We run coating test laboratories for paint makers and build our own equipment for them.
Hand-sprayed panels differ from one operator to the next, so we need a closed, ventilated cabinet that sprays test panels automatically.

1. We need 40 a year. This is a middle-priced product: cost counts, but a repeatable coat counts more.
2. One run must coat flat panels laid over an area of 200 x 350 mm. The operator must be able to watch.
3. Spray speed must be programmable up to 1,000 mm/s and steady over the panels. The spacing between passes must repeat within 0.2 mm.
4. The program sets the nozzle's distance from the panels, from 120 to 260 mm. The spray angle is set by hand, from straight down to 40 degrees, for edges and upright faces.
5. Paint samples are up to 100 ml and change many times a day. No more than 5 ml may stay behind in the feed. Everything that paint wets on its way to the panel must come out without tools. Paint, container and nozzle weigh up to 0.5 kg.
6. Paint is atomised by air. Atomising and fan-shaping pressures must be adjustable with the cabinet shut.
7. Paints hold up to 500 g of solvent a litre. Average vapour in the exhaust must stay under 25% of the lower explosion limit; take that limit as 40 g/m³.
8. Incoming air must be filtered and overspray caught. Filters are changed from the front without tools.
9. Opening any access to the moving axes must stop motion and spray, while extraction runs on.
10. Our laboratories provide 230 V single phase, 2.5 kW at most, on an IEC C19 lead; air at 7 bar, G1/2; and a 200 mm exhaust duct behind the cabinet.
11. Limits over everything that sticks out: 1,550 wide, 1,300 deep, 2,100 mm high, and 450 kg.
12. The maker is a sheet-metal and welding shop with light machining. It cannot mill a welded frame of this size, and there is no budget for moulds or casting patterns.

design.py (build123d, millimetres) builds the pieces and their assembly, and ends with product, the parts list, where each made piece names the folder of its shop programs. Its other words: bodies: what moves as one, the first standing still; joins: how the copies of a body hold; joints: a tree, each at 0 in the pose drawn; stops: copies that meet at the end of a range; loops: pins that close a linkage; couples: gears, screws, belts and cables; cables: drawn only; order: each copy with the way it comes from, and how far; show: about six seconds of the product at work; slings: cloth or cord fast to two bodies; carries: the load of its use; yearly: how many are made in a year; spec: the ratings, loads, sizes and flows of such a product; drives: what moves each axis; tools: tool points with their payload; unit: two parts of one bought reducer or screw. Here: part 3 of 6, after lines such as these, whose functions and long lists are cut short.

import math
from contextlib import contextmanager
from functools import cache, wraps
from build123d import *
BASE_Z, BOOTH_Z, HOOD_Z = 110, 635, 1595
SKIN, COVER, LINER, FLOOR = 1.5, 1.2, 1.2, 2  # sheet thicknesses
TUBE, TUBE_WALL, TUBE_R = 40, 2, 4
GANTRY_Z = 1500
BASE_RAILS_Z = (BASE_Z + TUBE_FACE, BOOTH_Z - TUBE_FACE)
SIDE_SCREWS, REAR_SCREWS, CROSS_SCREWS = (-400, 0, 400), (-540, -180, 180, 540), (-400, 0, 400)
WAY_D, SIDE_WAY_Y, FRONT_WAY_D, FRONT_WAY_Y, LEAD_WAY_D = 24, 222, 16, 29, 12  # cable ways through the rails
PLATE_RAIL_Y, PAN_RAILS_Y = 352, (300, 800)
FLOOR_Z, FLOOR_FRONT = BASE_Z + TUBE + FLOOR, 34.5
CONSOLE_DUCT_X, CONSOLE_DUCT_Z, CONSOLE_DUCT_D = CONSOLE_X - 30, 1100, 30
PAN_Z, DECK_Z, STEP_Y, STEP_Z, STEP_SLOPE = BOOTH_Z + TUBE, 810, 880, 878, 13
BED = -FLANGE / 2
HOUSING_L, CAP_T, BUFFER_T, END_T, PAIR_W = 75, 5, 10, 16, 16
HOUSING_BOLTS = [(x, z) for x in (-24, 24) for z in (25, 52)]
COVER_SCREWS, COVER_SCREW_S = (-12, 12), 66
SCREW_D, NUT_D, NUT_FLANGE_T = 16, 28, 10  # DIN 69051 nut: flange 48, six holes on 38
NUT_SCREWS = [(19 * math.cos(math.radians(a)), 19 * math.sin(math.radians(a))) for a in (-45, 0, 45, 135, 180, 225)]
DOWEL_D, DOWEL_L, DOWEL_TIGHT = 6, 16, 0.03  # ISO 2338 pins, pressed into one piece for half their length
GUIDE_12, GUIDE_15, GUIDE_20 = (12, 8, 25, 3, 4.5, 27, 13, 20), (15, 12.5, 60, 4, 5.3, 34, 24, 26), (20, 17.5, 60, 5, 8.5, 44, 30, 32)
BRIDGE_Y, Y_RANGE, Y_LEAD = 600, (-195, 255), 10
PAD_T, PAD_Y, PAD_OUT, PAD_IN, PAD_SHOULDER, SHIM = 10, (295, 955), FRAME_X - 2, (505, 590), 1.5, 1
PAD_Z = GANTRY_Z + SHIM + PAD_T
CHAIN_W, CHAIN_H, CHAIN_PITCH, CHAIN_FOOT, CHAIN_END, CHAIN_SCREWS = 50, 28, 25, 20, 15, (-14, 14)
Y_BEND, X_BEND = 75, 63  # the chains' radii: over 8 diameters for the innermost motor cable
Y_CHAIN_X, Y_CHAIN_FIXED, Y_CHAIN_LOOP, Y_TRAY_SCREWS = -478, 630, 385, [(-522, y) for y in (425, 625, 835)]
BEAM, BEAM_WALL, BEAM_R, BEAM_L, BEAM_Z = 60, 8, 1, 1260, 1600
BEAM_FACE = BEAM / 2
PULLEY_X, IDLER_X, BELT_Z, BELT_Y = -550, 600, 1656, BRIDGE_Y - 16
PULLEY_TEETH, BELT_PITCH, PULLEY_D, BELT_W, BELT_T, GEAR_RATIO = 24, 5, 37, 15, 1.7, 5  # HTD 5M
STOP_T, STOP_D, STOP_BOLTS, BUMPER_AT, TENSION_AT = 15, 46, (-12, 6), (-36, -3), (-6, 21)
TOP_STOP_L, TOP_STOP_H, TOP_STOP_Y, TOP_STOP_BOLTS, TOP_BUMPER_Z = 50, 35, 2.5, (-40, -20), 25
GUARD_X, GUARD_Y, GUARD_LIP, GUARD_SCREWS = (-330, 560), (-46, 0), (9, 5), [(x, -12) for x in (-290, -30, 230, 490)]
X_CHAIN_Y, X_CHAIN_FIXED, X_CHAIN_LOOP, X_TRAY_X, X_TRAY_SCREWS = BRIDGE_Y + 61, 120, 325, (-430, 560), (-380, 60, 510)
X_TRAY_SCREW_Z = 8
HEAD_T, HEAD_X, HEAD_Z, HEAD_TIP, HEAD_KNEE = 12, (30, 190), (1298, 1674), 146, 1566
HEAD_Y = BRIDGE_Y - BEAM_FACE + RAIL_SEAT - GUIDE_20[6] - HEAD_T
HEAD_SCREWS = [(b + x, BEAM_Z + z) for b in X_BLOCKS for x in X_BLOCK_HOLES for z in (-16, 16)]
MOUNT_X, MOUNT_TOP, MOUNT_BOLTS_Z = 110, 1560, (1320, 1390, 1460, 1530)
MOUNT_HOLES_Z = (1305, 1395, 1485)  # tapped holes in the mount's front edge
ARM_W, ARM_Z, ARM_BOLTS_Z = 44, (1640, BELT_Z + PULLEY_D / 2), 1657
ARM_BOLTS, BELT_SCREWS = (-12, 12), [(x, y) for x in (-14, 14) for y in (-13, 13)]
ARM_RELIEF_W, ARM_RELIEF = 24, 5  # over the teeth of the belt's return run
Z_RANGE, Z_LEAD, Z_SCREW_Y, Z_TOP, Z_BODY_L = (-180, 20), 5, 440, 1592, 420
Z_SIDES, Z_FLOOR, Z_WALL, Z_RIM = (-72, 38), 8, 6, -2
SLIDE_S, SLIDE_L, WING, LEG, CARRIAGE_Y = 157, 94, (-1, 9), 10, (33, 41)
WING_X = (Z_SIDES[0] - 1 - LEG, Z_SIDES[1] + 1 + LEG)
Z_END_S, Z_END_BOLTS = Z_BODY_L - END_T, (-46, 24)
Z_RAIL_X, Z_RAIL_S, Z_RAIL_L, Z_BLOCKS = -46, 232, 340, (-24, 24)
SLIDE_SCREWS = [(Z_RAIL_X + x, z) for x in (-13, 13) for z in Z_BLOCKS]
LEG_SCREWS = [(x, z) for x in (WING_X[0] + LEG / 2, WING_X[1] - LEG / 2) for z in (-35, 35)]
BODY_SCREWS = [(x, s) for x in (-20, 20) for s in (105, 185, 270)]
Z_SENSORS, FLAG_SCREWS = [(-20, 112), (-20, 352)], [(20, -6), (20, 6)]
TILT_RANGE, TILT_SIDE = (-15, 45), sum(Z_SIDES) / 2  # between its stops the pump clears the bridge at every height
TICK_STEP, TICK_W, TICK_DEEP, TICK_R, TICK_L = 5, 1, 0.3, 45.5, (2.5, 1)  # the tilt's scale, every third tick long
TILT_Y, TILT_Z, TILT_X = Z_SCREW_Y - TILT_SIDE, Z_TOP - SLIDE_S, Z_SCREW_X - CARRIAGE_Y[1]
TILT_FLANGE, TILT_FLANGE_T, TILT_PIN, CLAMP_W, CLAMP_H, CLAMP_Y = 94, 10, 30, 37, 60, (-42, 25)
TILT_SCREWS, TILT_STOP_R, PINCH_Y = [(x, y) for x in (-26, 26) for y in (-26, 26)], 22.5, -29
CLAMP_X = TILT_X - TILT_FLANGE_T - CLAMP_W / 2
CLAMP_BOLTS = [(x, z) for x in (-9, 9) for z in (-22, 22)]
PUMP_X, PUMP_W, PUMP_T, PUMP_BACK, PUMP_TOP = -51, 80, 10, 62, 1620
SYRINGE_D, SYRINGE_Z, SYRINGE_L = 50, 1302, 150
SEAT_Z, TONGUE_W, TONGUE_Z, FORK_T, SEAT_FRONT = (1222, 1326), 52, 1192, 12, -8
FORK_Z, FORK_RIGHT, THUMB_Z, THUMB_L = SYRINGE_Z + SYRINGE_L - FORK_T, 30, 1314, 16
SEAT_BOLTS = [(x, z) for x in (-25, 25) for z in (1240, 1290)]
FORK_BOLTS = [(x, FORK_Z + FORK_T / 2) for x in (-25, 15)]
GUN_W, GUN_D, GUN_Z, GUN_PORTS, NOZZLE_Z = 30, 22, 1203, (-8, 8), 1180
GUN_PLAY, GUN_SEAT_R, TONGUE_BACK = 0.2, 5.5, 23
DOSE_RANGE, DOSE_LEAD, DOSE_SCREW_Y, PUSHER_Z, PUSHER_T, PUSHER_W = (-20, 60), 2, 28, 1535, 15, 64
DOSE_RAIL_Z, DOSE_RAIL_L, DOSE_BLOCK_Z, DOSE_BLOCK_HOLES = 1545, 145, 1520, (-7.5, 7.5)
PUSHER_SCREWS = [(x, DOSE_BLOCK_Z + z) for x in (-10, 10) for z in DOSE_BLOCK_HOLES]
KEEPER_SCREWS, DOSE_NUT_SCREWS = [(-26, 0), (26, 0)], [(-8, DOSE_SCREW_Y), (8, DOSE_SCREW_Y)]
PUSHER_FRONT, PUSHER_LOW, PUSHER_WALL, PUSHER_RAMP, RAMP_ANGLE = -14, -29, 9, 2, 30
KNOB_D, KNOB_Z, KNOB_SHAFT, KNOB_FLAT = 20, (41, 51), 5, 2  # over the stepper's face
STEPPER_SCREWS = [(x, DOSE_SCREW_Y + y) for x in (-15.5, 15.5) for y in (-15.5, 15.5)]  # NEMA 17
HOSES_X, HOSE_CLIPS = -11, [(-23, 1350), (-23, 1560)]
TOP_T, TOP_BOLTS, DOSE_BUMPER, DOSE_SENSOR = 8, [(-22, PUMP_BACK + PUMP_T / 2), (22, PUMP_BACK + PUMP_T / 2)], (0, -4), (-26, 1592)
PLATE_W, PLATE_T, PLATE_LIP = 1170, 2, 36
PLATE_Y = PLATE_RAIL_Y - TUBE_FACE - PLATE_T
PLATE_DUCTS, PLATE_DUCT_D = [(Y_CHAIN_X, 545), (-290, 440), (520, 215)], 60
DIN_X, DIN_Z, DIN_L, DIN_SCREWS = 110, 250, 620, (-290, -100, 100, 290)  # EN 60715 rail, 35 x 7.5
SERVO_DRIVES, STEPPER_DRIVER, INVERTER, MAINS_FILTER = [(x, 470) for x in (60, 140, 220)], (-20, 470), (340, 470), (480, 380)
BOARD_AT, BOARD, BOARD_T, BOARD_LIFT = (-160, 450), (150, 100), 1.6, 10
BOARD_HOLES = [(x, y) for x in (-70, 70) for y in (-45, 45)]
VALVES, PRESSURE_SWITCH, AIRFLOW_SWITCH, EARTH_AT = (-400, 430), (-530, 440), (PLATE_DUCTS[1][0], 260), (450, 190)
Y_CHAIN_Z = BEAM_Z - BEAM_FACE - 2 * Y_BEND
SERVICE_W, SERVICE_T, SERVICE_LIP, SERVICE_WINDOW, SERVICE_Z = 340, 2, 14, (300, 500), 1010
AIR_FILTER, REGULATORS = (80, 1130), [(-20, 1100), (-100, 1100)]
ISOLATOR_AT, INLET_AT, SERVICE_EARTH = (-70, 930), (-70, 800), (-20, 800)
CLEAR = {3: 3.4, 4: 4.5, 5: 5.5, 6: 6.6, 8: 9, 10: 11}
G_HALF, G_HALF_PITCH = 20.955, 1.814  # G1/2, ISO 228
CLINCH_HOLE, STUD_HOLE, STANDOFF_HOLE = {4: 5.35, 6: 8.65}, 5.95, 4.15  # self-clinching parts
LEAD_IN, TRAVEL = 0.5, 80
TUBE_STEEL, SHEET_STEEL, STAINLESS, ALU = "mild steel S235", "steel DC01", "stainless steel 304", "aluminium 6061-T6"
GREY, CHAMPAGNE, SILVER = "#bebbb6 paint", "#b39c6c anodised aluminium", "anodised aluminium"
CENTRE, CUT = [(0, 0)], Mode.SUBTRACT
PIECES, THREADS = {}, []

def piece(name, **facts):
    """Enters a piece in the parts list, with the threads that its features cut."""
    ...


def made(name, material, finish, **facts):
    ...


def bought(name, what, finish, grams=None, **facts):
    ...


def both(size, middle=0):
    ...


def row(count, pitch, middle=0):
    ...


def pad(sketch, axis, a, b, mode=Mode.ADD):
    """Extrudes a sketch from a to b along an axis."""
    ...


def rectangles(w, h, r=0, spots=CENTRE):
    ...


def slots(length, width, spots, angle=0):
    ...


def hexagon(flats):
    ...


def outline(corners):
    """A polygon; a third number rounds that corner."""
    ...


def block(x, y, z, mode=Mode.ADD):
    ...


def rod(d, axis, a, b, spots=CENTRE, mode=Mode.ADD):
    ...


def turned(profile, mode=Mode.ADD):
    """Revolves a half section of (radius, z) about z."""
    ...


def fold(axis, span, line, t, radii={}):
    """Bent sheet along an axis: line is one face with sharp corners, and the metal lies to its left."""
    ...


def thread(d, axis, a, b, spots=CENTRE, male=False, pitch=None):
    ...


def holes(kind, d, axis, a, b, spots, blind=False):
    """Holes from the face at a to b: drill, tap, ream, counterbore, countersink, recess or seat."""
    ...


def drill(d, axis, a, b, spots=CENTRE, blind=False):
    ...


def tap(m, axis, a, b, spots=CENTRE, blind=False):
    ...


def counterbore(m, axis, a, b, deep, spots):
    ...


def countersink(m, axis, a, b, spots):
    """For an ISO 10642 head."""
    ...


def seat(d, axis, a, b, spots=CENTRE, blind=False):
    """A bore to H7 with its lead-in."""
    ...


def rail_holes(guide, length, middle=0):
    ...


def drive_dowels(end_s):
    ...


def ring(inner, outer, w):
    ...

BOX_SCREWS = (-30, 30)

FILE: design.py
@made("Top stop", ALU, SILVER)
def make_top_stop():
    """On the beam, out of the tilted pump's way; its bumper, at x = 0, meets the belt arm."""
    with BuildPart() as p:
        pad(outline([(-TOP_STOP_L, 0), (0, 0), (0, TOP_STOP_H, 2), (-TOP_STOP_L, TOP_STOP_H, 2)]), "y", *both(STOP_T))
        tap(4, "x", 0, -9, [(0, TOP_BUMPER_Z)], True)
        drill(CLEAR[5], "z", TOP_STOP_H, 0, [(x, 0) for x in TOP_STOP_BOLTS])
    return p.part


@made("Drip guard", STAINLESS, "stainless steel")
def make_drip_guard():
    """Under the X rail, it keeps grease off the panels and rising mist off the rail; the origin is under the beam."""
    front, rear = GUARD_Y
    with BuildPart() as p:
        fold("x", GUARD_X, [(rear, 0), (front, 0), (front - GUARD_LIP[0], GUARD_LIP[1])], LINER)
        drill(CLEAR[5], "z", 0, -LINER, GUARD_SCREWS)
    return p.part


Y_TRAY_TOP = PAD_Z - PAD_T


@made("Y chain tray", SHEET_STEEL, GREY)
def make_y_chain_tray():
    """It hangs under the drive pad; the origin is under the chain's fixed end."""
    screws, side, top = [(x - Y_CHAIN_X, y - Y_CHAIN_FIXED) for x, y in Y_TRAY_SCREWS], CHAIN_W / 2 + 5, Y_TRAY_TOP - Y_CHAIN_Z
    section = [(screws[0][0] - 12, top - FLOOR), (-side, top - FLOOR), (-side, -FLOOR), (side, -FLOOR), (side, CHAIN_H)]
    with BuildPart() as p:
        fold("y", (PAD_Y[0] - 40 - Y_CHAIN_FIXED, PAD_Y[1] - 25 - Y_CHAIN_FIXED), section, FLOOR)
        drill(CLEAR[5], "z", top - FLOOR, top, screws)
        drill(CLINCH_HOLE[4], "z", 0, -FLOOR, [(u, CHAIN_FOOT / 2) for u in CHAIN_SCREWS])
    return p.part


Y_CHAIN_END = BRIDGE_Y - BEAM_FACE - 50
Y_CHAIN_RISE, X_CHAIN_RISE = 2 * Y_BEND, 2 * X_BEND
X_CHAIN_Z = ARM_Z[1] - X_CHAIN_RISE


@made("Y chain bracket", SHEET_STEEL, GREY)
def make_y_chain_bracket():
    """Screwed under the beam."""
    end = Y_CHAIN_END - BRIDGE_Y
    with BuildPart() as p:
        pad(rectangles(CHAIN_W - 4, 22 - end, 4, [(0, (end - 22) / 2)]), "z", -3, 0)
        drill(CLEAR[5], "z", -3, 0, [(x, -10) for x in CHAIN_SCREWS])
        drill(CLINCH_HOLE[4], "z", 0, -3, [(x, end - CHAIN_FOOT / 2) for x in CHAIN_SCREWS])
    return p.part


@made("X chain tray", SHEET_STEEL, GREY)
def make_x_chain_tray():
    """The origin is on the beam's axis."""
    y = X_CHAIN_Y - BRIDGE_Y
    rear, low = y + CHAIN_W / 2 + 5, X_CHAIN_Z - FLOOR - BEAM_Z
    with BuildPart() as p:
        fold("x", X_TRAY_X, [(BEAM_FACE, 20), (BEAM_FACE, low), (rear, low), (rear, low + 22)], FLOOR)
        drill(CLEAR[5], "y", BEAM_FACE, BEAM_FACE + FLOOR, [(x, X_TRAY_SCREW_Z) for x in X_TRAY_SCREWS])
        drill(CLINCH_HOLE[4], "z", low + FLOOR, low, [(X_CHAIN_FIXED - CHAIN_FOOT / 2, y + v) for v in CHAIN_SCREWS])
    return p.part


Y_CARRIER = f"energy chain 23 x 45 inside, R{Y_BEND}, with separators, in a woven antistatic overspray sleeve, with both ends"
X_CARRIER = f"energy chain 23 x 45 inside, R{X_BEND}, with separators, in a woven antistatic overspray sleeve, with both ends"


def sleeve(lower, upper, rise):
    """Both runs go along +x to the loop at x = 0."""
    r = rise / 2
    mid = CHAIN_H / 2 + r
    for w, h, mode in ((CHAIN_W, CHAIN_H, Mode.ADD), (CHAIN_W - 4, CHAIN_H - 4, CUT)):
        with BuildSketch() as side:
            with Locations((0, mid)):
                Circle(r + h / 2)
                Circle(r - h / 2, mode=CUT)
                Rectangle(rise, 2 * rise, align=(Align.MAX, Align.CENTER), mode=CUT)
            for length, z in ((lower, mid - r), (upper, mid + r)):
                with Locations((0, z)):
                    Rectangle(length, h, align=(Align.MAX, Align.CENTER))
        pad(side.sketch, "y", *both(w), mode)
    folds = [(-x, z) for length, z in ((lower, mid - r), (upper, mid + r)) for x in range(5, int(length) - 8, CHAIN_PITCH)]
    for s in (-1, 1):
        pad(rectangles(3, CHAIN_H, 0, folds), "y", s * CHAIN_W / 2, s * (CHAIN_W / 2 - 0.8), CUT)


def chain_end():
    """The last link and its foot; the sleeve begins at x = 0."""
    block((-CHAIN_END, 0), both(CHAIN_W), (0, CHAIN_H))
    block((-CHAIN_END, 0), both(CHAIN_W - 5), (2.5, CHAIN_H - 2.5), CUT)
    block((-CHAIN_END - CHAIN_FOOT, 0), both(CHAIN_W - 5), (0, 2.5))
    countersink(4, "z", 2.5, 0, [(-CHAIN_END - CHAIN_FOOT / 2, y) for y in CHAIN_SCREWS])


Y_RUNS = (Y_CHAIN_FIXED - CHAIN_END - Y_CHAIN_LOOP, Y_CHAIN_END - CHAIN_FOOT - CHAIN_END - Y_CHAIN_LOOP)
X_RUNS = (X_CHAIN_LOOP - X_CHAIN_FIXED - CHAIN_END, X_CHAIN_LOOP - MOUNT_X - CHAIN_FOOT / 2 - CHAIN_END)


@bought("Y chain sleeve", Y_CARRIER, "black fabric", 280, material="fabric")
def make_y_chain_sleeve():
    with BuildPart() as p:
        sleeve(*Y_RUNS, Y_CHAIN_RISE)
    return p.part


@bought("Y chain end", Y_CARRIER, "black plastic", 12)
def make_y_chain_end():
    with BuildPart() as p:
        chain_end()
    return p.part


@bought("X chain sleeve", X_CARRIER, "black fabric", 340, material="fabric")
def make_x_chain_sleeve():
    with BuildPart() as p:
        sleeve(*X_RUNS, X_CHAIN_RISE)
    return p.part


@bought("X chain end", X_CARRIER, "black plastic", 12)
def make_x_chain_end():
    with BuildPart() as p:
        chain_end()
    return p.part


# ---------------------------------------------------------------- head
MOUNT_BOLTS = [(HEAD_T / 2, z - BEAM_Z) for z in MOUNT_BOLTS_Z]
BOX_AT, HEAD_WAY = (136, 1425), (136, 1500)
LOOM_ANGLE, LOOM_L, LOOM_Y = 52, 115, 13


@made("Head plate", ALU, CHAMPAGNE)
def make_head_plate():
    """The origin is on its front face, between the two blocks."""
    (left, right), (low, top) = [x - MOUNT_X for x in HEAD_X], [z - BEAM_Z for z in HEAD_Z]
    knee = HEAD_KNEE - BEAM_Z
    with BuildPart() as p:
        pad(outline([(0, low), (HEAD_TIP - MOUNT_X, low, 4), (right, knee, 30), (right, top, 6), (left, top, 6), (left, knee, 6), (0, knee, 10)]), "y", 0, HEAD_T)
        counterbore(5, "y", 0, HEAD_T, 5.5, [(x - MOUNT_X, z - BEAM_Z) for x, z in HEAD_SCREWS])
        drill(CLEAR[5], "y", 0, HEAD_T, MOUNT_BOLTS)
        drill(CLEAR[6], "y", 0, HEAD_T, [(x, ARM_BOLTS_Z - BEAM_Z) for x in ARM_BOLTS])
        tap(4, "y", 0, HEAD_T, [(BOX_AT[0] - MOUNT_X, BOX_AT[1] + z - BEAM_Z) for z in BOX_SCREWS])
        drill(LEAD_WAY_D, "y", 0, HEAD_T, [(HEAD_WAY[0] - MOUNT_X, HEAD_WAY[1] - BEAM_Z)])
    return p.part


def distributor():
    pad(rectangles(24, 72, 4), "y", 0, 4)
    pad(rectangles(24, 46, 3), "y", 4, 22)
    drill(CLEAR[4], "y", 4, 0, [(0, z) for z in BOX_SCREWS])


@bought("Sensor hub", "sensor distributor, 4 ports M8, 24 V", "black plastic", 60)
def make_sensor_hub():
    with BuildPart() as p:
        distributor()
    return p.part


@bought("Sensor box", "sensor distributor, 4 ports M8, 24 V, with corrugated cable tail", "black plastic", 90)
def make_sensor_box():
    ribs = [q for s in range(40, LOOM_L, 8) for q in ((7, s), (8.5, s + 2), (8.5, s + 4), (7, s + 6))]
    with BuildPart() as p:
        distributor()
        tail = Plane((0, LOOM_Y, 0), z_dir=(math.cos(math.radians(LOOM_ANGLE)), 0, math.sin(math.radians(LOOM_ANGLE))), x_dir=(0, 1, 0))
        revolve(tail.location * Plane.XZ.location * outline([(0, 0), (7, 0), *ribs[:-4], (7, LOOM_L), (0, LOOM_L)]), Axis(tail.origin, tail.z_dir))
    return p.part


ARM_BELT_Y = BELT_Y - HEAD_Y - HEAD_T
TEETH_X, TOOTH_W, TOOTH_L, TOOTH_DEEP = row(8, BELT_PITCH), 3.2, 20, 2.2  # grooves for HTD 5M teeth


@made("Belt arm", ALU, SILVER)
def make_belt_arm():
    """It reaches back from the head plate to the belt and the chain; its top is z = 0"""
    back = HEAD_Y + HEAD_T
    end = X_CHAIN_Y - back
    with BuildPart() as p:
        pad(outline([(-ARM_W / 2, 0), (ARM_W / 2, 0), (ARM_W / 2, end + 22, 5), (-ARM_W / 2, end + 22, 5)]), "z", ARM_Z[0] - ARM_Z[1], 0)
        block(both(ARM_W), (BRIDGE_Y + 22 - back, end + 22), (ARM_Z[0] - ARM_Z[1], -12), CUT)
        block(both(ARM_W), both(ARM_RELIEF_W, ARM_BELT_Y), (ARM_Z[0] - ARM_Z[1], ARM_Z[0] + ARM_RELIEF - ARM_Z[1]), CUT)
        pad(rectangles(TOOTH_W, TOOTH_L, 1.5, [(x, ARM_BELT_Y) for x in TEETH_X]), "z", -TOOTH_DEEP, 0, CUT)
        tap(4, "z", 0, -10, [(x, ARM_BELT_Y + y) for x, y in BELT_SCREWS], True)
        tap(4, "z", 0, -12, [(0, end + y) for y in CHAIN_SCREWS])
        tap(6, "y", 0, 15, [(x, ARM_BOLTS_Z - ARM_Z[1]) for x in ARM_BOLTS], True)
    return p.part


@made("Belt cap", ALU, SILVER)
def make_belt_cap():
    """It keeps the belt's teeth down in the arm's grooves"""
    with BuildPart() as p:
        pad(rectangles(ARM_W, 36, 3), "z", 0, 7)
        block(both(ARM_W), both(BELT_W + 1), (0, BELT_T), CUT)
        drill(CLEAR[4], "z", 0, 7, BELT_SCREWS)
    return p.part


@made("Z mount", ALU, CHAMPAGNE)
def make_z_mount():
    """The origin is where it meets the head plate, at the height of the beam."""
    front = Z_SCREW_Y - Z_SIDES[1] - HEAD_Y
    low, top = HEAD_Z[0] - BEAM_Z, MOUNT_TOP - BEAM_Z - 6
    with BuildPart() as p:
        pad(outline([(0, low), (0, top), (front, top, 3), (front, low, 3)]), "x", 0, HEAD_T)
        drill(CLEAR[5], "x", HEAD_T, 0, [(Z_SCREW_Y - x - HEAD_Y, Z_TOP - s - BEAM_Z) for x, s in BODY_SCREWS])
        tap(5, "y", 0, -14, MOUNT_BOLTS, True)
        tap(4, "y", front, front + 8, [(HEAD_T / 2, z - BEAM_Z) for z in MOUNT_HOLES_Z], True)
    return p.part


def z_body_section():
    """A channel, milled from flat bar, with two grooves for the sensors' leads in its front flank."""
    back, (x0, x1) = BED - Z_FLOOR, Z_SIDES
    front = [(x1, back), (x1, back + 3), (x1 - 2, back + 3), (x1 - 2, back + 8), (x1, back + 8), (x1, Z_RIM - 8), (x1 - 2, Z_RIM - 8), (x1 - 2, Z_RIM - 4), (x1, Z_RIM - 4), (x1, Z_RIM), (x1 - Z_WALL, Z_RIM), (x1 - Z_WALL, BED)]
    return front + [(x0 + Z_WALL, BED), (x0 + Z_WALL, Z_RIM), (x0, Z_RIM), (x0, back)]


@made("Z body", ALU, SILVER)
def make_z_body():
    floor = [(x, s) for x, s in HOUSING_BOLTS] + [(x, Z_END_S + END_T / 2) for x in Z_END_BOLTS] + BODY_SCREWS
    with BuildPart() as p:
        pad(outline(z_body_section()), "z", 0, Z_BODY_L)
        tap(5, "y", BED - Z_FLOOR, BED, floor)
        holes("ream", DOWEL_D - DOWEL_TIGHT, "y", BED, BED - Z_FLOOR, drive_dowels(Z_END_S))
        tap(4, "y", BED - Z_FLOOR, BED, [(Z_RAIL_X, s) for s in rail_holes(GUIDE_15, Z_RAIL_L, Z_RAIL_S)])
        tap(3, "x", Z_SIDES[1], Z_SIDES[1] - Z_WALL, Z_SENSORS)
    return p.part


Z_COVER_SCREWS = [(x, s) for x in COVER_SCREWS for s in (COVER_SCREW_S, Z_END_S + END_T / 2)]


@made("Z cover", "aluminium 5052-H32", SILVER)
def make_z_cover():
    top = SKIN - BED
    with BuildPart() as p:
        fold("z", (0, Z_BODY_L), [(Z_SIDES[1], WING[1] + 1), (Z_SIDES[1], top), (Z_SIDES[0], top), (Z_SIDES[0], WING[1] + 1)], SKIN)
        drill(CLEAR[4], "y", top, -BED, Z_COVER_SCREWS)
    return p.part


@made("Z slide", ALU, SILVER)
def make_z_slide():
    """It holds the ball nut, rides on both blocks, and reaches out through the cover's slits"""
    end = SLIDE_L / 2
    with BuildPart() as p:
        block(WING_X, WING, both(SLIDE_L))
        block(both(52), both(44), both(SLIDE_L))
        block((Z_RAIL_X - 18, 0), (BED + GUIDE_15[6], WING[1]), both(SLIDE_L))
        seat(NUT_D, "z", end, end - 34, blind=True)
        drill(20, "z", end, -end)
        tap(5, "z", end, end - 12, NUT_SCREWS, True)
        drill(CLEAR[4], "y", WING[1], BED + GUIDE_15[6], SLIDE_SCREWS)
        tap(4, "y", WING[1], WING[0], LEG_SCREWS)
    return p.part


@made("Z carriage", ALU, SILVER)
def make_z_carriage():
    with BuildPart() as p:
        block(WING_X, (WING[1], CARRIAGE_Y[1]), both(SLIDE_L))
        block((WING_X[0] + LEG, WING_X[1] - LEG), (WING[1], CARRIAGE_Y[0]), both(SLIDE_L), CUT)
        drill(CLEAR[4], "y", CARRIAGE_Y[1], WING[1], LEG_SCREWS)
        tap(5, "y", CARRIAGE_Y[1], CARRIAGE_Y[0], [(TILT_SIDE + x, z) for x, z in TILT_SCREWS])
        tap(3, "x", WING_X[1], WING_X[1] - LEG, FLAG_SCREWS)
    return p.part


@made("Sensor flag", STAINLESS, "stainless steel")
def make_sensor_flag():
    """Its edges reach the sensors 3 mm before the buffers."""
    with BuildPart() as p:
        pad(rectangles(54, 46, 2, [(0, -5)]), "x", 0, LINER)
        drill(CLEAR[3], "x", 0, LINER, FLAG_SCREWS)
    return p.part


# ---------------------------------------------------------------- tilt and syringe pump
STOP_PIN, SLOT_MORE, NUT_SLOT, NUT_SLOT_DEEP = 6, 0.6, 10.2, 2
TICKS = [(-a, TICK_L[bool(a % (3 * TICK_STEP))]) for a in range(TILT_RANGE[0], TILT_RANGE[1] + 1, TICK_STEP)]  # angle and length


def stop_slot():
    """The dowel meets its ends at the ends of the tilt."""
    less = math.degrees(SLOT_MORE / 2 / TILT_STOP_R)
    with BuildSketch() as s:
        SlotArc(CenterArc((0, 0), TILT_STOP_R, 90 - TILT_RANGE[1] + less, TILT_RANGE[1] - TILT_RANGE[0] - 2 * less, mode=Mode.PRIVATE), STOP_PIN + SLOT_MORE)
    return s.sketch


def tilt_scale():
    """It is read at the clamp's slit."""
    with BuildSketch() as s:
        for angle, length in TICKS:
            with PolarLocations(TICK_R - length / 2, 1, angle):
                SlotCenterToCenter(length, TICK_W)
    return s.sketch


@made("Tilt pivot", ALU, CHAMPAGNE)
def make_tilt_pivot():
    r, t, pin = TILT_FLANGE / 2, TILT_FLANGE_T, TILT_PIN / 2 - 0.02
    end = t + CLAMP_W + 0.1
    with BuildPart() as p:
        turned([(0, 0), (r - LEAD_IN, 0), (r, LEAD_IN), (r, t - LEAD_IN), (r - LEAD_IN, t), (pin, t), (pin, end - 1), (pin - 1, end), (0, end)])
        pad(stop_slot(), "z", 0, t, CUT)
        pad(tilt_scale(), "z", t - TICK_DEEP, t, CUT)
        tap(6, "z", end, end - 16, blind=True)
        counterbore(5, "z", t, 0, 5.5, TILT_SCREWS)
    return p.part


@made("Tilt washer", ALU, CHAMPAGNE)
def make_tilt_washer():
    with BuildPart() as p:
        rod(35, "z", 0, 5)
        countersink(6, "z", 5, 0, CENTRE)
    return p.part


@made("Tilt clamp", ALU, CHAMPAGNE)
def make_tilt_clamp():
    """A slit collar: the pinch screw draws it shut on the pivot. A slot keeps the nut from turning, so one hand is free for the pump."""
    x, h = CLAMP_W / 2, CLAMP_H / 2
    with BuildPart() as p:
        pad(outline([(CLAMP_Y[1], -h), (CLAMP_Y[1], h), (CLAMP_Y[0], h, 4), (CLAMP_Y[0], -h, 4)]), "x", -x, x)
        seat(TILT_PIN, "x", x, -x)
        holes("ream", STOP_PIN - 0.03, "x", x, x - 10, [(0, TILT_STOP_R)], True)
        drill(CLEAR[6], "z", h, -h, [(0, PINCH_Y)])
        block(both(CLAMP_W), both(NUT_SLOT, PINCH_Y), (-h, NUT_SLOT_DEEP - h), CUT)
        tap(5, "y", CLAMP_Y[1], CLAMP_Y[1] - 12, CLAMP_BOLTS, True)
        block(both(CLAMP_W), (CLAMP_Y[0], 0), both(2), CUT)
    return p.part

@made("Pump plate", ALU, CHAMPAGNE)
def make_pump_plate():
    """The origin is on its front face, behind the syringe, at the height of the tilt pin."""
    w, low, top, h = PUMP_W / 2, SEAT_Z[0] - TILT_Z, PUMP_TOP - TILT_Z, CLAMP_H / 2
    clamp = CLAMP_X - PUMP_X
    ear = clamp + CLAMP_W / 2 - 2
    with BuildPart() as p:
        pad(outline([(-w, low), (w, low), (w, -h, 9), (ear, -h, 3), (ear, h, 3), (w, h, 9), (w, top), (-w, top)]), "y", 0, PUMP_T)
        drill(CLEAR[5], "y", 0, PUMP_T, [(clamp + x, z) for x, z in CLAMP_BOLTS] + [(x, z - TILT_Z) for x, z in SEAT_BOLTS])
        drill(CLEAR[4], "y", 0, PUMP_T, [(x, z - TILT_Z) for x, z in FORK_BOLTS])
        tap(3, "y", 0, PUMP_T, [(0, z - TILT_Z) for z in rail_holes(GUIDE_12, DOSE_RAIL_L, DOSE_RAIL_Z)] + [(x, z - TILT_Z) for x, z in (DOSE_SENSOR, *HOSE_CLIPS)])
        tap(4, "z", top, top - 12, [(x, y - PUMP_BACK) for x, y in TOP_BOLTS], True)
    return p.part


def open_slot(width):
    """A slot round the syringe's axis that opens to the front."""
    return slots(100 + width, width, [(0, -50)], 90)


@made("Syringe seat", ALU, CHAMPAGNE)
def make_syringe_seat():
    """The barrel stands on z = 0, and the fork below holds the nozzle: barrel, feed tube and nozzle slide in from the front as one."""
    w, t = PUMP_W / 2, TONGUE_W / 2
    low, top, tip = (z - SYRINGE_Z for z in (*SEAT_Z, TONGUE_Z))
    with BuildPart() as p:
        pad(outline([(-w, top), (-w, low), (-t, low), (-t, tip), (t, tip), (t, low), (w, low), (w, top)]), "y", SEAT_FRONT, PUMP_BACK)
        pad(rectangles(GUN_W + GUN_PLAY, 2 * GUN_D, GUN_SEAT_R, [(0, -GUN_D / 2)]), "z", tip, low, CUT)
        block(both(TONGUE_W), (TONGUE_BACK, PUMP_BACK), (tip, low), CUT)
        pad(open_slot(SYRINGE_D + 0.4), "z", 0, top, CUT)
        block(both(16), (SEAT_FRONT, 8), (low, 0), CUT)
        tap(5, "y", PUMP_BACK, PUMP_BACK - 14, [(x, z - SYRINGE_Z) for x, z in SEAT_BOLTS], True)
        tap(5, "x", -t, -(GUN_W + GUN_PLAY) / 2, [(0, GUN_Z - SYRINGE_Z)])
        tap(5, "x", -w, -SYRINGE_D / 2, [(0, THUMB_Z - SYRINGE_Z)])
    return p.part


@made("Barrel fork", ALU, CHAMPAGNE)
def make_barrel_fork():
    with BuildPart() as p:
        pad(outline([(-PUMP_W / 2, PUMP_BACK), (-PUMP_W / 2, SEAT_FRONT, 2), (FORK_RIGHT - 1.5, SEAT_FRONT, 1), (FORK_RIGHT - 1.5, PUMP_BACK)]), "z", 0, FORK_T)
        pad(open_slot(SYRINGE_D + 0.4), "z", 0, FORK_T, CUT)
        tap(4, "y", PUMP_BACK, PUMP_BACK - 12, [(x, z - FORK_Z) for x, z in FORK_BOLTS], True)
        tap(5, "x", -PUMP_W / 2, -SYRINGE_D / 2, [(0, FORK_T / 2)])
    return p.part


@bought("Thumb screw", "knurled thumb screw M5 x 16", "black plastic", 5)
def make_thumb_screw():
    with BuildPart() as p:
        turned([(0, -THUMB_L), (2, -THUMB_L), (2.5, LEAD_IN - THUMB_L), (2.5, 0), (5.5, 0), (5.5, 6, 1), (0, 6)])
        thread(5, "z", 0, -THUMB_L, male=True)
    return p.part


# It is filled with 130 ml at most: the stroke of 80 sweeps 139 ml
SYRINGE, PISTON_Z, PLUNGER_DISC, DISC_T = "disposable syringe 200 ml, polypropylene", 2 - DOSE_RANGE[0], 40, 3


@bought("Syringe barrel", SYRINGE, "#ecdfe0 plastic", 45, material="PP")
def make_syringe_barrel():
    r = SYRINGE_D / 2
    with BuildPart() as p:
        turned([(1.5, -30), (3, -30), (3, -22), (7, -22), (7, 0), (r, 0), (r, SYRINGE_L), (r + 4, SYRINGE_L), (r + 4, SYRINGE_L + 2), (r - 1.5, SYRINGE_L + 2), (r - 1.5, 2), (1.5, 2)])
    return p.part


@bought("Syringe plunger", SYRINGE, "#f1e8e6 plastic", 40, material="PP")
def make_syringe_plunger():
    top = PUSHER_Z - SYRINGE_Z
    rib = [(-18, PISTON_Z), (18, PISTON_Z), (18, top - 20), (12, top - 8), (12, top), (-12, top), (-12, top - 8), (-18, top - 20)]
    with BuildPart() as p:
        rod(SYRINGE_D - 3.06, "z", PISTON_Z, PISTON_Z + 12)
        for angle in (45, 135):
            extrude(Plane.XZ.rotated((0, 0, angle)) * outline(rib), amount=1, both=True)
        rod(PLUNGER_DISC, "z", top, top + DISC_T)
    return p.part


@bought("Feed tube", "feed tube 10 mm with syringe socket, amber PFA", "#4a1c20 plastic", 10, material="PTFE")
def make_feed_tube():
    """Both ends seal on a taper, which is drawn as a tight cylinder"""
    top = SYRINGE_Z - 22 - GUN_Z
    with BuildPart() as p:
        turned([(1.5, 5), (3.04, 5), (3.04, 13), (5, 13), (5, top), (2.96, top), (2.96, top - 8), (1.5, top - 8)])
    return p.part


GUN = "air-atomising micro spray nozzle, stainless, 0.5 to 5 bar"


@bought("Nozzle", GUN, "stainless steel", 110)
def make_nozzle():
    """Paint comes down the middle; the left port atomises, the right one shapes the fan."""
    w, d, tip = GUN_W / 2, GUN_D / 2, NOZZLE_Z - GUN_Z
    with BuildPart() as p:
        pad(outline([(-w, -d, 4), (w, -d, 4), (w, d, 6), (-w, d, 6)]), "z", -10, 13)
        turned([(0, -10), (11, -10), (11, tip + 5), (8, tip + 3), (0, tip + 3)])
        with Locations((-6.5, 0, tip + 2), (6.5, 0, tip + 2)):
            Box(3, 5, 4)
        rod(6, "z", 13, 5, mode=CUT)
        rod(1.3, "z", 5, tip, mode=CUT)
        rod(6, "y", -GUN_D / 2, -1, [(x, 0) for x in GUN_PORTS], CUT)
        rod(1.6, "z", 0, tip, [(x * 0.8, -3.5) for x in GUN_PORTS], CUT)
    return p.part


@bought("Nozzle fitting", GUN, "#5a63b8 plastic", 4)
def make_nozzle_fitting():
    """A push-in fitting for 4 mm hose."""
    with BuildPart() as p:
        turned([(1.5, -5), (3, -5), (3, 0), (5.5, 0), (5.5, 9), (4, 9), (4, 10), (6, 10), (6, 12), (2.1, 12), (2.1, 2), (1.5, 2)])
    return p.part


@bought("Hose clip", "screw clip for two 4 mm hoses", "black plastic", 2)
def make_hose_clip():
    hoses = HOSES_X - HOSE_CLIPS[0][0]
    with BuildPart() as p:
        block((-5, hoses + 8), both(10), (0, 7))
        block(both(10.2, hoses), both(10), (0, 5.1), CUT)
        drill(CLEAR[3], "z", 7, 0)
    return p.part


PUSHER_BACK, KEEPER_THICK, KEEPER_SLOT = PUMP_BACK - GUIDE_12[6], 5, 26
RAMP_L = PUSHER_RAMP / math.tan(math.radians(RAMP_ANGLE))


@made("Pusher", ALU, CHAMPAGNE)
def make_pusher():
    """The plunger's disc lies on z = 0, and comes in under a ramp. It straddles the guide's block, and its left cheek trips the sensor"""
    w, cheek, front, inside = PUSHER_W / 2, PUSHER_BACK + 3, PUSHER_FRONT, PUSHER_BACK - PUSHER_WALL
    with BuildPart() as p:
        pad(outline([(-w, cheek), (-w, front, 4), (w, front, 4), (w, cheek)]), "z", PUSHER_LOW, PUSHER_T)
        block(both(GUIDE_12[5] + 0.4), (PUSHER_BACK, cheek), (PUSHER_LOW, PUSHER_T), CUT)
        block(both(PUSHER_W), (front, inside), (PUSHER_LOW, DISC_T), CUT)
        pad(outline([(front, DISC_T), (front + RAMP_L, DISC_T), (front, DISC_T + PUSHER_RAMP)]), "x", -w, w, CUT)
        drill(10.3, "z", PUSHER_T, DISC_T, [(0, DOSE_SCREW_Y)])
        tap(3, "z", PUSHER_T, PUSHER_T - 8, DOSE_NUT_SCREWS, True)
        tap(5, "z", PUSHER_T, DISC_T, KEEPER_SCREWS)
        drill(CLEAR[3], "y", PUSHER_BACK, inside, [(x, z - PUSHER_Z) for x, z in PUSHER_SCREWS])
    return p.part


@made("Plunger keeper", STAINLESS, "stainless steel")
def make_plunger_keeper():
    """It drops 4 on its two thumb screws to let the disc in, and they draw it up; its flared slot passes the ribs however they stand"""
    r = KEEPER_SLOT / 2
    with BuildPart() as p:
        pad(rectangles(PUSHER_W + 4, 36, 3, [(0, 4)]), "z", -KEEPER_THICK, 0)
        pad(open_slot(KEEPER_SLOT), "z", -KEEPER_THICK, 0, CUT)
        pad(outline([(-r - 4, PUSHER_FRONT), (r + 4, PUSHER_FRONT), (r, -6), (-r, -6)]), "z", -KEEPER_THICK, 0, CUT)
        drill(CLEAR[5], "z", 0, -KEEPER_THICK, KEEPER_SCREWS)
    return p.part


@made("Stepper bracket", ALU, CHAMPAGNE)
def make_stepper_bracket():
    front, rear = -14, PUMP_BACK + PUMP_T
    with BuildPart() as p:
        pad(rectangles(60, rear - front, 4, [(0, (front + rear) / 2)]), "z", 0, TOP_T)
        seat(22, "z", TOP_T, 0, [(0, DOSE_SCREW_Y)])
        drill(CLEAR[3], "z", TOP_T, 0, STEPPER_SCREWS)
        drill(CLEAR[4], "z", TOP_T, 0, TOP_BOLTS)
        tap(4, "z", TOP_T, 0, [DOSE_BUMPER])
    return p.part


STEPPER = "stepper motor NEMA 17, 24 V 1.5 A, 0.4 N m, with rear shaft, lead screw Tr8 x 2 and nut"


@bought("Stepper", STEPPER, "black paint", 230)
def make_stepper():
    with BuildPart() as p:
        pad(rectangles(42, 42), "z", 0, 40)
        chamfer(p.edges().filter_by(Axis.Z), 3)
        rod(21.97, "z", -2, 0)
        block(both(16), (21, 27), (26, 36))
        rod(8.1, "z", -2, 36, mode=CUT)
        rod(KNOB_SHAFT + 0.4, "z", 36, 40, mode=CUT)
        rod(22.4, "z", 7.9, 32.1, mode=CUT)
        tap(3, "z", 0, 5, [(x, y - DOSE_SCREW_Y) for x, y in STEPPER_SCREWS])
    return p.part


@bought("Dose screw", STEPPER, "stainless steel", 110)
def make_dose_screw():
    with BuildPart() as p:
        turned([(0, -120), (3, -120), (4, -119), (4, 8), (11, 8), (11, 32), (4, 32), (4, 35), (0, 35)])
        rod(KNOB_SHAFT, "z", 35, KNOB_Z[1])
        block((KNOB_FLAT, KNOB_SHAFT), both(KNOB_SHAFT), KNOB_Z, CUT)
    return p.part


@bought("Dose knob", "fluted aluminium knob 20 x 10, bore 5, tapped M3", "aluminium", 7)
def make_dose_knob():
    """With the door open and the drives dead, it brings the pusher to the plunger's disc"""
    with BuildPart() as p:
        rod(KNOB_D, "z", *KNOB_Z)
        with Locations((0, 0, sum(KNOB_Z) / 2)):
            with PolarLocations(KNOB_D / 2 + 1, 8, 22.5):
                Cylinder(2, KNOB_Z[1] - KNOB_Z[0], mode=CUT)
        rod(KNOB_SHAFT, "z", *KNOB_Z, mode=CUT)
        tap(3, "x", KNOB_D / 2, 0, [(0, sum(KNOB_Z) / 2)])
    return p.part


@bought("Dose nut", STEPPER, "brass", 13)
def make_dose_nut():
    with BuildPart() as p:
        turned([(4.05, -10), (5.1, -10), (5.1, 0), (11, 0), (11, 3.5), (4.05, 3.5)])
        drill(CLEAR[3], "z", 3.5, 0, [(x, 0) for x, _ in DOSE_NUT_SCREWS])
    return p.part


# ---------------------------------------------------------------- electrics and air
PLATE_Z = (FLOOR_Z, BOOTH_Z - 5)
SERVO_TABS, STEPPER_TABS, INVERTER_TABS, FILTER_TABS, ISOLATOR_TABS = ([(0, -z), (0, z)] for z in (83, 56, 78, 52, 63))
AIR_FILTER_TABS, VALVE_TABS, REGULATOR_TABS, SWITCH_TABS, AIRFLOW_TABS = ([(-x, z), (x, z)] for x, z in ((36, 60), (48, 0), (27, 0), (24, 0), (48, 0)))
ON_PLATE = [(SERVO_DRIVES, SERVO_TABS), ([STEPPER_DRIVER], STEPPER_TABS), ([INVERTER], INVERTER_TABS), ([MAINS_FILTER], FILTER_TABS)]
BEHIND_PLATE = [([VALVES], VALVE_TABS), ([PRESSURE_SWITCH], SWITCH_TABS), ([AIRFLOW_SWITCH], AIRFLOW_TABS)]
ON_SERVICE = [([AIR_FILTER], AIR_FILTER_TABS), (REGULATORS, REGULATOR_TABS), ([ISOLATOR_AT], ISOLATOR_TABS)]
PLATE_SCREWS, BACK_SCREWS, SERVICE_SCREWS = ([(x + u, z + v) for spots, tabs in devices for x, z in spots for u, v in tabs] for devices in (ON_PLATE, BEHIND_PLATE, ON_SERVICE))
PLATE_NUTS = PLATE_SCREWS + [(DIN_X + x, DIN_Z) for x in DIN_SCREWS]
INLET, INLET_DEEP, INLET_SCREWS = (32, 24), 34, [(-21, 0), (21, 0)]  # IEC 60320 C20
GLANDS, GLAND_D, GLAND_L = [(0, -30), (0, 30)], 16, 4
FILTER_HEAD = (AIR_FILTER[0], AIR_FILTER[1] + AIR_FILTER_TABS[0][1])
BOARD_POSTS = [(BOARD_AT[0] + x, BOARD_AT[1] + z) for x, z in BOARD_HOLES]
TAB_T, DIN_H = 3, 7.5


@made("Electrical plate", "galvanised steel DX51D", "zinc steel")
def make_electrical_plate():
    """It parts the electrics from the fan and the air; its face is y = 0. It stands on the floor, and its slotted top laps the upper rail."""
    low, top = PLATE_Z
    with BuildPart() as p:
        fold("x", both(PLATE_W), [(0, top), (0, low), (PLATE_LIP, low)], PLATE_T)
        drill(PLATE_DUCT_D, "y", 0, PLATE_T, PLATE_DUCTS)
        pad(slots(10, 6, [(x, PLATE_RAIL_Y - PLATE_Y) for x in CROSS_SCREWS], 90), "z", low, low + PLATE_T, CUT)
        pad(slots(12, 6, [(x, BASE_RAILS_Z[1]) for x in CROSS_SCREWS], 90), "y", 0, PLATE_T, CUT)
        drill(STUD_HOLE, "y", 0, PLATE_T, [EARTH_AT])
        drill(CLINCH_HOLE[4], "y", 0, PLATE_T, PLATE_NUTS + BACK_SCREWS)
        drill(STANDOFF_HOLE, "y", 0, PLATE_T, BOARD_POSTS)
    return p.part


@made("Service plate", SHEET_STEEL, GREY)
def make_service_plate():
    """Main switch, air shut-off and both spray pressures are worked here, with every door shut; its outside is y = 0."""
    w, through = SERVICE_W / 2, ("y", 0, SERVICE_T)
    with BuildPart() as p:
        fold("z", (PAN_Z, GANTRY_Z - TUBE), [(-w, SERVICE_LIP), (-w, 0), (w, 0), (w, SERVICE_LIP)], SERVICE_T)
        pad(rectangles(INLET[0] + 0.5, INLET[1] + 0.5, 1, [INLET_AT]), *through, CUT)
        drill(CLEAR[3], *through, [(INLET_AT[0] + x, INLET_AT[1]) for x, _ in INLET_SCREWS])
        drill(GLAND_D + 1, *through, [(ISOLATOR_AT[0], ISOLATOR_AT[1] + z) for _, z in GLANDS] + [FILTER_HEAD, *REGULATORS])
        drill(CLINCH_HOLE[4], *through, SERVICE_SCREWS)
        drill(STUD_HOLE, *through, [SERVICE_EARTH])
    return p.part


def grommet(hole, t):
    r = hole / 2
    turned([(r - 3, -t - 2), (r, -t - 2), (r + 0.6, -t), (r, -t), (r, 0), (r + 4, 0), (r + 4, 2), (r - 3, 2)])


@bought("Plate grommet", "open grommet for a 60 mm hole in 2 mm", "black rubber", 12, material="rubber")
def make_plate_grommet():
    with BuildPart() as p:
        grommet(PLATE_DUCT_D, PLATE_T)
    return p.part


ROW = 4.5
LANES = {(0, -ROW): 7, (0, ROW): 6, (17, -ROW): 5, (17, ROW): 5, (9, -ROW): 4, (9, ROW): 6,
         (-9, -ROW): 7, (-9, ROW): 5, (-17, -ROW): 4, (-17, ROW): 4}  # the trunk's cables and hoses: place and diameter


@bought("Liner grommet", "multi-cable membrane grommet for a 60 mm hole in 1.2 mm", "black rubber", 25, material="rubber")
def make_liner_grommet():
    """A cup whose bottom is pierced for each cable, and grips it."""
    r = PLATE_DUCT_D / 2
    with BuildPart() as p:
        grommet(PLATE_DUCT_D, LINER)
        turned([(r - 3, 2), (r, 2), (r, 24), (0, 24), (0, 22), (r - 3, 22)])
        for spot, d in LANES.items():
            rod(d, "z", 22, 24, [spot], CUT)
    return p.part


@bought("Lead grommet", "membrane grommet for a 4 mm cable, 12 mm hole in 1.2 mm", "black rubber", 1, material="rubber")
def make_lead_grommet():
    with BuildPart() as p:
        grommet(LEAD_WAY_D, LINER)
        turned([(2, 0), (LEAD_WAY_D / 2, 0), (LEAD_WAY_D / 2, 2), (2, 2)])
    return p.part


@bought("Console grommet", "open grommet for a 30 mm hole in 1.5 mm", "black rubber", 5, material="rubber")
def make_console_grommet():
    with BuildPart() as p:
        grommet(CONSOLE_DUCT_D, SKIN)
    return p.part


def device(w, h, d, tabs, plugs=()):
    """A case on y = 0 with its fixing lugs, and sockets (x, z, wide, high) on its face."""
    pad(rectangles(w, h, 2), "y", -d, 0)
    (x0, z0), (x1, z1) = tabs
    pad(rectangles(abs(x1 - x0) + 14, abs(z1 - z0) + 14, 3, [((x0 + x1) / 2, (z0 + z1) / 2)]), "y", -TAB_T, 0)
    for x, z, wide, high in plugs:
        block(both(wide, x), (-d - 10, -d), both(high, z))
    drill(CLEAR[4], "y", -TAB_T, 0, tabs)


def fins(x, h, d):
    for y in row(6, d / 8, -d / 2):
        block(both(12, x), both(d / 16, y), both(h), CUT)


DRIVE_D, DRIVE_PORTS = 150, dict(mains=(-12, 45), motor=(-12, -40), control=(12, 30), encoder=(12, -40))


@bought("Servo drive", "AC servo drive 230 V 400 W, 2.8 A, 8.4 A peak, with safe torque off and dynamic brake", "#33363a plastic", 900)
def make_servo_drive():
    with BuildPart() as p:
        device(52, 150, DRIVE_D, SERVO_TABS, [(x, z, 14, 36) for x, z in DRIVE_PORTS.values()])
        fins(26, 150, DRIVE_D)
    return p.part


@bought("Stepper driver", "stepper driver 24 V 2.2 A", "black paint", 200)
def make_stepper_driver():
    with BuildPart() as p:
        device(30, 96, 75, STEPPER_TABS, [(0, 24, 12, 32), (0, -22, 12, 40)])
    return p.part


@bought("Inverter", "fan inverter 230 V 400 W", "#4a4e54 plastic", 1000)
def make_inverter():
    with BuildPart() as p:
        device(72, 140, 130, INVERTER_TABS, [(0, -52, 56, 16), (0, 40, 50, 40)])
        fins(36, 140, 130)
    return p.part


@bought("Mains filter", "mains filter 250 V 16 A", "steel", 450)
def make_mains_filter():
    with BuildPart() as p:
        device(56, 88, 45, FILTER_TABS, [(0, 34, 36, 12), (0, -34, 36, 12)])
    return p.part


@bought("DIN rail", "top-hat rail EN 60715, 35 x 7.5 x 620", "zinc steel", 200)
def make_din_rail():
    half = [(0, 13.5), (1 - DIN_H, 13.5), (1 - DIN_H, 17.5), (-DIN_H, 17.5), (-DIN_H, 12.5), (-1, 12.5)]
    with BuildPart() as p:
        pad(outline(half + [(y, -z) for y, z in half[::-1]]), "x", *both(DIN_L))
        drill(CLEAR[4], "y", -1, 0, [(x, 0) for x in DIN_SCREWS])
    return p.part


def din_device(w, h, d, nose=8):
    """A case that clips on the rail, with a terminal ledge above and below its nose."""
    block(both(w), (-d, -3), both(h))
    block(both(w), (-d - nose, -d), both(h / 2))
    hook = [(-DIN_H, 17.55), (1.05 - DIN_H, 17.55), (1.05 - DIN_H, 16.7), (2 - DIN_H, 16.7), (-3, 17.8)]
    pad(outline(hook + [(y, -z) for y, z in hook[::-1]]), "x", *both(w), CUT)


# name: (x, wide, high, deep)
ON_RAIL = {"PLC": (-110, 150, 90, 85), "Terminal strip": (20, 84, 56, 48), "Safety relay": (85, 22.5, 100, 114), "Power supply": (140, 60, 125, 120),
           "Contactor": (225, 45, 78, 86), "Breaker": (350, 36, 85, 70), "Earth terminals": (395, 24, 56, 48)}
CONTACTOR_PITCH = 55


@bought("PLC", "PLC 24 V 10 W, 24 inputs, 16 outputs, 4 pulse axes", "#3b3e43 plastic", 600)
def make_plc():
    with BuildPart() as p:
        din_device(*ON_RAIL["PLC"][1:], 4)
    return p.part


@bought("Terminal strip", "terminal blocks 14 x 2.5 mm2 for 24 V and 0 V, with a 4 A fuse in each 24 V branch", "grey plastic", 130)
def make_terminal_strip():
    with BuildPart() as p:
        din_device(*ON_RAIL["Terminal strip"][1:], 3)
    return p.part


@bought("Earth terminals", "earth terminal blocks 4 x 2.5 mm2, bonded to the rail", "#9bc22a plastic", 60)
def make_earth_terminals():
    with BuildPart() as p:
        din_device(*ON_RAIL["Earth terminals"][1:], 3)
    return p.part


@bought("Safety relay", "configurable safety relay 24 V 2 W, two channels, with delayed output for a guard lock", "yellow plastic", 200)
def make_safety_relay():
    with BuildPart() as p:
        din_device(*ON_RAIL["Safety relay"][1:])
    return p.part


@bought("Power supply", "power supply 230 V to 24 V 10 A 240 W", "aluminium", 1000)
def make_power_supply():
    with BuildPart() as p:
        din_device(*ON_RAIL["Power supply"][1:], 2)
    return p.part


@bought("Contactor", "contactor, three poles, 230 V 18 A, coil 24 V", "white plastic", 480)
def make_contactor():
    with BuildPart() as p:
        din_device(*ON_RAIL["Contactor"][1:])
    return p.part


@bought("Breaker", "miniature circuit breaker, two poles, 230 V 13 A", "white plastic", 230)
def make_breaker():
    with BuildPart() as p:
        din_device(*ON_RAIL["Breaker"][1:])
    return p.part


@made("Interface board", "FR4", "green plastic")
def make_interface_board():
    """Switches valves, brake and lamps for the PLC, and gathers the sensors."""
    with BuildPart() as p:
        pad(rectangles(*BOARD), "z", 0, BOARD_T)
        drill(3.2, "z", 0, BOARD_T, BOARD_HOLES)
    return p.part


@piece("Board post", bought="STANDOFF M3x12")
def make_board_post():
    with BuildPart() as p:
        ring(3, 4.2, PLATE_T + BOARD_LIFT)
    return p.part


def gauge(y, z):
    rod(12, "y", y - 8, y + 8, [(0, z)])
    rod(42, "y", y - 28, y - 8, [(0, z)])


@bought("Air filter", "filter regulator G1/2 with shut-off valve and gauge, 10 bar", "#d5d6d2 paint", 750)
def make_air_filter():
    with BuildPart() as p:
        block(both(86), (-TAB_T, 0), both(24, 60))
        block(both(56), (-66, -TAB_T), both(50, 60))
        rod(50, "z", -75, 35, [(0, -38)])
        rod(38, "z", 85, 118, [(0, -38)])
        gauge(-66, 60)
        rod(G_HALF, "x", 14, 28, [(-38, 60)], CUT)  # the shop's air comes in here
        thread(G_HALF, "x", 28, 14, [(-38, 60)], pitch=G_HALF_PITCH)
        drill(CLEAR[4], "y", -TAB_T, 0, AIR_FILTER_TABS)
    return p.part


@bought("Air regulator", "precision air regulator G1/4 with gauge, 0.1 to 8 bar", "#d5d6d2 paint", 280)
def make_air_regulator():
    with BuildPart() as p:
        device(38, 56, 42, REGULATOR_TABS)
        rod(26, "z", -62, -28, [(0, -22)])
        gauge(-42, 4)
    return p.part


@bought("Valve block", "manifold with two 3/2 solenoid valves G1/4, 24 V 2 W each", "aluminium", 420)
def make_valve_block():
    with BuildPart() as p:
        device(80, 50, 28, VALVE_TABS)
        for x in (-20, 20):
            block(both(22, x), (-56, -28), (-25, 50))
    return p.part


@bought("Pressure switch", "air pressure switch 24 V, 1 to 10 bar", "black plastic", 80)
def make_pressure_switch():
    with BuildPart() as p:
        device(32, 32, 36, SWITCH_TABS)
    return p.part


AIRFLOW_D, AIRFLOW_NIPPLES = 62, [(-20, 0), (0, 0)]


@bought("Airflow switch", "differential air pressure switch 20 to 300 Pa, 24 V, to EN 1854", "grey plastic", 160)
def make_airflow_switch():
    """It senses the drop from the pan into the fan's collar, and opens under 800 m3/h: a dead fan, a shut duct or clogged mats."""
    with BuildPart() as p:
        rod(80, "y", -50, 0)
        pad(rectangles(110, 14, 3), "y", -TAB_T, 0)
        rod(6, "y", -AIRFLOW_D, -50, AIRFLOW_NIPPLES)
        drill(CLEAR[4], "y", -TAB_T, 0, AIRFLOW_TABS)
    return p.part


ISOLATOR, ISOLATOR_D = "enclosed main isolator switch, two poles, 230 V 25 A, lockable, IP65, rear entry", 65


@bought("Isolator", ISOLATOR, "yellow plastic", 300)
def make_isolator():
    with BuildPart() as p:
        device(80, 110, ISOLATOR_D, ISOLATOR_TABS)
        rod(GLAND_D, "y", 0, GLAND_L, GLANDS)
        rod(10, "y", -ISOLATOR_D - 4, -ISOLATOR_D)
    return p.part


@bought("Isolator knob", ISOLATOR, "red plastic", 30)
def make_isolator_knob():
    with BuildPart() as p:
        rod(50, "z", 0.5, 10)
        pad(slots(48, 12, CENTRE, 90), "z", 10, 28)
        rod(10, "z", 0.5, 4, mode=CUT)
    return p.part


@bought("Mains inlet", "mains inlet socket IEC 60320 C20, 250 V 16 A, with earth pin and terminal cover", "black plastic", 25)
def make_mains_inlet():
    with BuildPart() as p:
        pad(rectangles(52, 30, 4), "z", 0, 4)
        pad(rectangles(*INLET, 1.5), "z", -INLET_DEEP, 0)
        pad(rectangles(29, 21, 2), "z", -16, 4, CUT)
        pad(rectangles(5, 2, 0, [(-6.5, -4), (6.5, -4), (0, 4)]), "z", -16, -1)
        drill(CLEAR[3], "z", 0, 4, INLET_SCREWS)
    return p.part


# ---------------------------------------------------------------- standard parts
def standard(name, what, shape, **facts):
    """A catalogue part, entered once for each size."""
    def build():
        with BuildPart() as p:
            shape()
        if not facts:
            THREADS.clear()
        return p.part
    return piece(name, bought=what, **facts)(build)


def shank(m, length, top=0):
    return [(0, -length), (0.38 * m, -length), (m / 2, 0.12 * m - length), (m / 2, top)]


@cache
def screw(m, length):
    head, key = {3: (5.5, 2.5), 4: (7, 3), 5: (8.5, 4), 6: (10, 5), 10: (16, 8)}[m]

    def shape():
        turned([*shank(m, length), (head / 2, 0), (head / 2, 0.9 * m), (0.45 * head, m), (0, m)])
        pad(hexagon(key), "z", 0.45 * m, m, CUT)
    return standard(f"Screw M{m}x{length}", f"ISO4762 M{m}x{length}", shape)


@cache
def button(m, length):
    head, key = {3: (5.7, 2), 4: (7.6, 2.5), 5: (9.5, 3), 6: (10.5, 4)}[m]

    def shape():
        turned([*shank(m, length), (head / 2, 0), (head / 2, 0.08 * m), (0.45 * head, 0.22 * m), (0.38 * m, 0.55 * m), (0, 0.55 * m)])
        pad(hexagon(key), "z", 0.2 * m, 0.55 * m, CUT)
    return standard(f"Button screw M{m}x{length}", f"ISO7380 M{m}x{length}", shape)


@cache
def sunk(m, length):
    def shape():
        turned([*shank(m, length, -0.62 * m), (1.12 * m, 0), (0, 0)])
        pad(hexagon({4: 2.5, 6: 4}[m]), "z", -0.44 * m, 0, CUT)
    return standard(f"Countersunk screw M{m}x{length}", f"ISO10642 M{m}x{length}", shape)


@cache
def nut(m):
    flats, high = {5: (8, 4.7), 6: (10, 5.2), 10: (16, 8.4), 16: (24, 14.8)}[m]

    def shape():
        pad(hexagon(flats), "z", 0, high)
        rod(m, "z", 0, high, mode=CUT)
    return standard(f"Nut M{m}", f"ISO4032 M{m}", shape)


@cache
def clinch_nut(m):
    shank_r, r, high = {4: (2.7, 3.95, 2), 6: (4.35, 5.5, 4)}[m]
    return standard(f"Clinch nut M{m}", f"CLINCH M{m}", lambda: turned([(m / 2, -0.9), (shank_r, -0.9), (shank_r, 0), (r, 0), (r, high), (m / 2, high)]))


@cache
def rivet_nut(m):
    """As set: its head lies flush at z = 0, and its bulge behind the tube's wall."""
    r, bulge, length = m / 2 + 1.02, m / 2 + 2.3, m + 5.5

    def shape():
        turned([(m / 2 + 0.3, 0), (m / 2 + 2, 0), (r, -0.98), (r, -TUBE_WALL), (bulge, -TUBE_WALL), (bulge, -4), (r, -4), (r, -length), (m / 2, -length), (m / 2, -4), (m / 2 + 0.3, -4)])
        thread(m, "z", -4, -length)
    return standard(f"Rivet nut M{m}", f"countersunk blind rivet nut M{m}, knurled, {m + 2} x {length + 2.5:g} before setting", shape, finish="zinc steel", set=True)


@cache
def panel_nut(m, pitch, flats, high):
    def shape():
        pad(hexagon(flats), "z", 0, high)
        rod(m, "z", 0, high, mode=CUT)
        thread(m, "z", 0, high, pitch=pitch)
    return standard(f"Panel nut M{m}", f"panel nut M{m} x {pitch}", shape, finish="nickel")


@cache
def bush(d, length):
    r = d / 2
    profile = [(r - 0.8, -length - 2), (r, -length - 2), (r + 0.6, -length), (r, -length), (r, 0), (r + 1, 0), (r + 1, 1.5), (r - 0.8, 1.5)]
    return standard(f"Cable bush {d}x{length}", f"sleeve grommet {d} x {length}", lambda: turned(profile), finish="black rubber", material="rubber")


@cache
def washer(m):
    inner, outer, t = {4: (4.3, 9, 0.8), 6: (6.4, 12, 1.6), 10: (10.5, 20, 2)}[m]
    return standard(f"Washer M{m}", f"ISO7089 M{m}", lambda: ring(inner, outer, t))


@cache
def dowel(d):
    r, c = d / 2, d / 10
    return standard(f"Dowel {d}x{DOWEL_L}", f"ISO2338 {d}x{DOWEL_L}", lambda: turned([(0, 0), (r - c, 0), (r, c), (r, DOWEL_L - c), (r - c, DOWEL_L), (0, DOWEL_L)]))


make_end_washer = standard("End washer", "large washer DIN 440, 5.5 x 18 x 2", lambda: ring(5.5, 18, 2), finish="zinc steel")
make_cam_washer = standard("Cam washer", "large washer DIN 9021, 4.3 x 12 x 1", lambda: ring(4.3, 12, 1), finish="zinc steel")
make_thrust_washer = standard("Thrust washer", "NYLON M8", lambda: ring(8.4, 16, 1.6))
make_stop_nut = standard("Stop nut M3", "ISO10511 M3", lambda: (pad(hexagon(5.5), "z", 0, 2.4), rod(5, "z", 2.4, 4), rod(3, "z", 0, 4, mode=CUT)))
make_tension_screw = standard("Tension screw", "ISO4026 M5x25", lambda: (turned([*shank(5, 25), (0, 0)]), pad(hexagon(2.5), "z", -3, 0, CUT)))
make_knob_screw = standard("Knob screw", "ISO4026 M3x6", lambda: (turned([*shank(3, 6), (0, 0)]), pad(hexagon(1.5), "z", -2, 0, CUT)))
make_weld_stud = standard("Weld stud", "earth stud for stud welding, M6 x 16", lambda: (rod(6, "z", 0, 16), thread(6, "z", 0, 16, male=True)), finish="steel", material=TUBE_STEEL)
make_hood_pin, make_earth_stud = (standard(name, "STUD M6x16", lambda: turned([(0, 0), (3, 0), (3, 15.4), (2.4, 16), (0, 16)])) for name in ("Hood pin", "Earth stud"))
make_lock_washer = standard("Toothed washer", "toothed lock washer DIN 6798 A6.4", lambda: ring(6.4, 11, 0.7), finish="zinc steel")
make_earth_lug = standard("Earth lug", "ring terminal lug M6 for earth wire 2.5 mm2", lambda: (ring(6.4, 12, 1), block((5, 20), both(5), (0, 1)), block((11, 20), both(5), (0, 5))), finish="tin")
make_stop_pin = standard("Stop pin", "ISO2338 6x16", lambda: turned([(0, 0), (2.4, 0), (3, 0.6), (3, 15.4), (2.4, 16), (0, 16)]))


# ---------------------------------------------------------------- assembly, in its order
# Screws on the gantry, pivot screws and stay screws go in with thread locker, and pressed bearings with retaining compound, which the joins leave out
PLACES, BODIES, JOINS, ORDER = {}, {"frame": []}, [], []
BENCH = dict(steps=ORDER, body="frame", origin=Location())


@contextmanager
def on(body=None, origin=None, group=None):
    """What follows belongs to this body, is placed from this origin, or is built aside as this group."""
    before = dict(BENCH)
    BENCH.update(body=body or before["body"], origin=origin or before["origin"])
    if group:
        BENCH["steps"] = []
        before["steps"].append({"group": group, "steps": BENCH["steps"]})
    yield
    BENCH.update(before)


def world(point):
    return [round(v, 4) for v in (BENCH["origin"] * Pos(*point)).position]


def heading(vector):
    return [round(b - a, 4) for a, b in zip(world((0, 0, 0)), world(vector))]


def copy_of(make, place=Location(), body=None):
    places = PLACES.setdefault(make, [])
    places.append(BENCH["origin"] * place)
    name = f"{make.name}-{len(places)}"
    BODIES.setdefault(body or BENCH["body"], []).append(name)
    return name
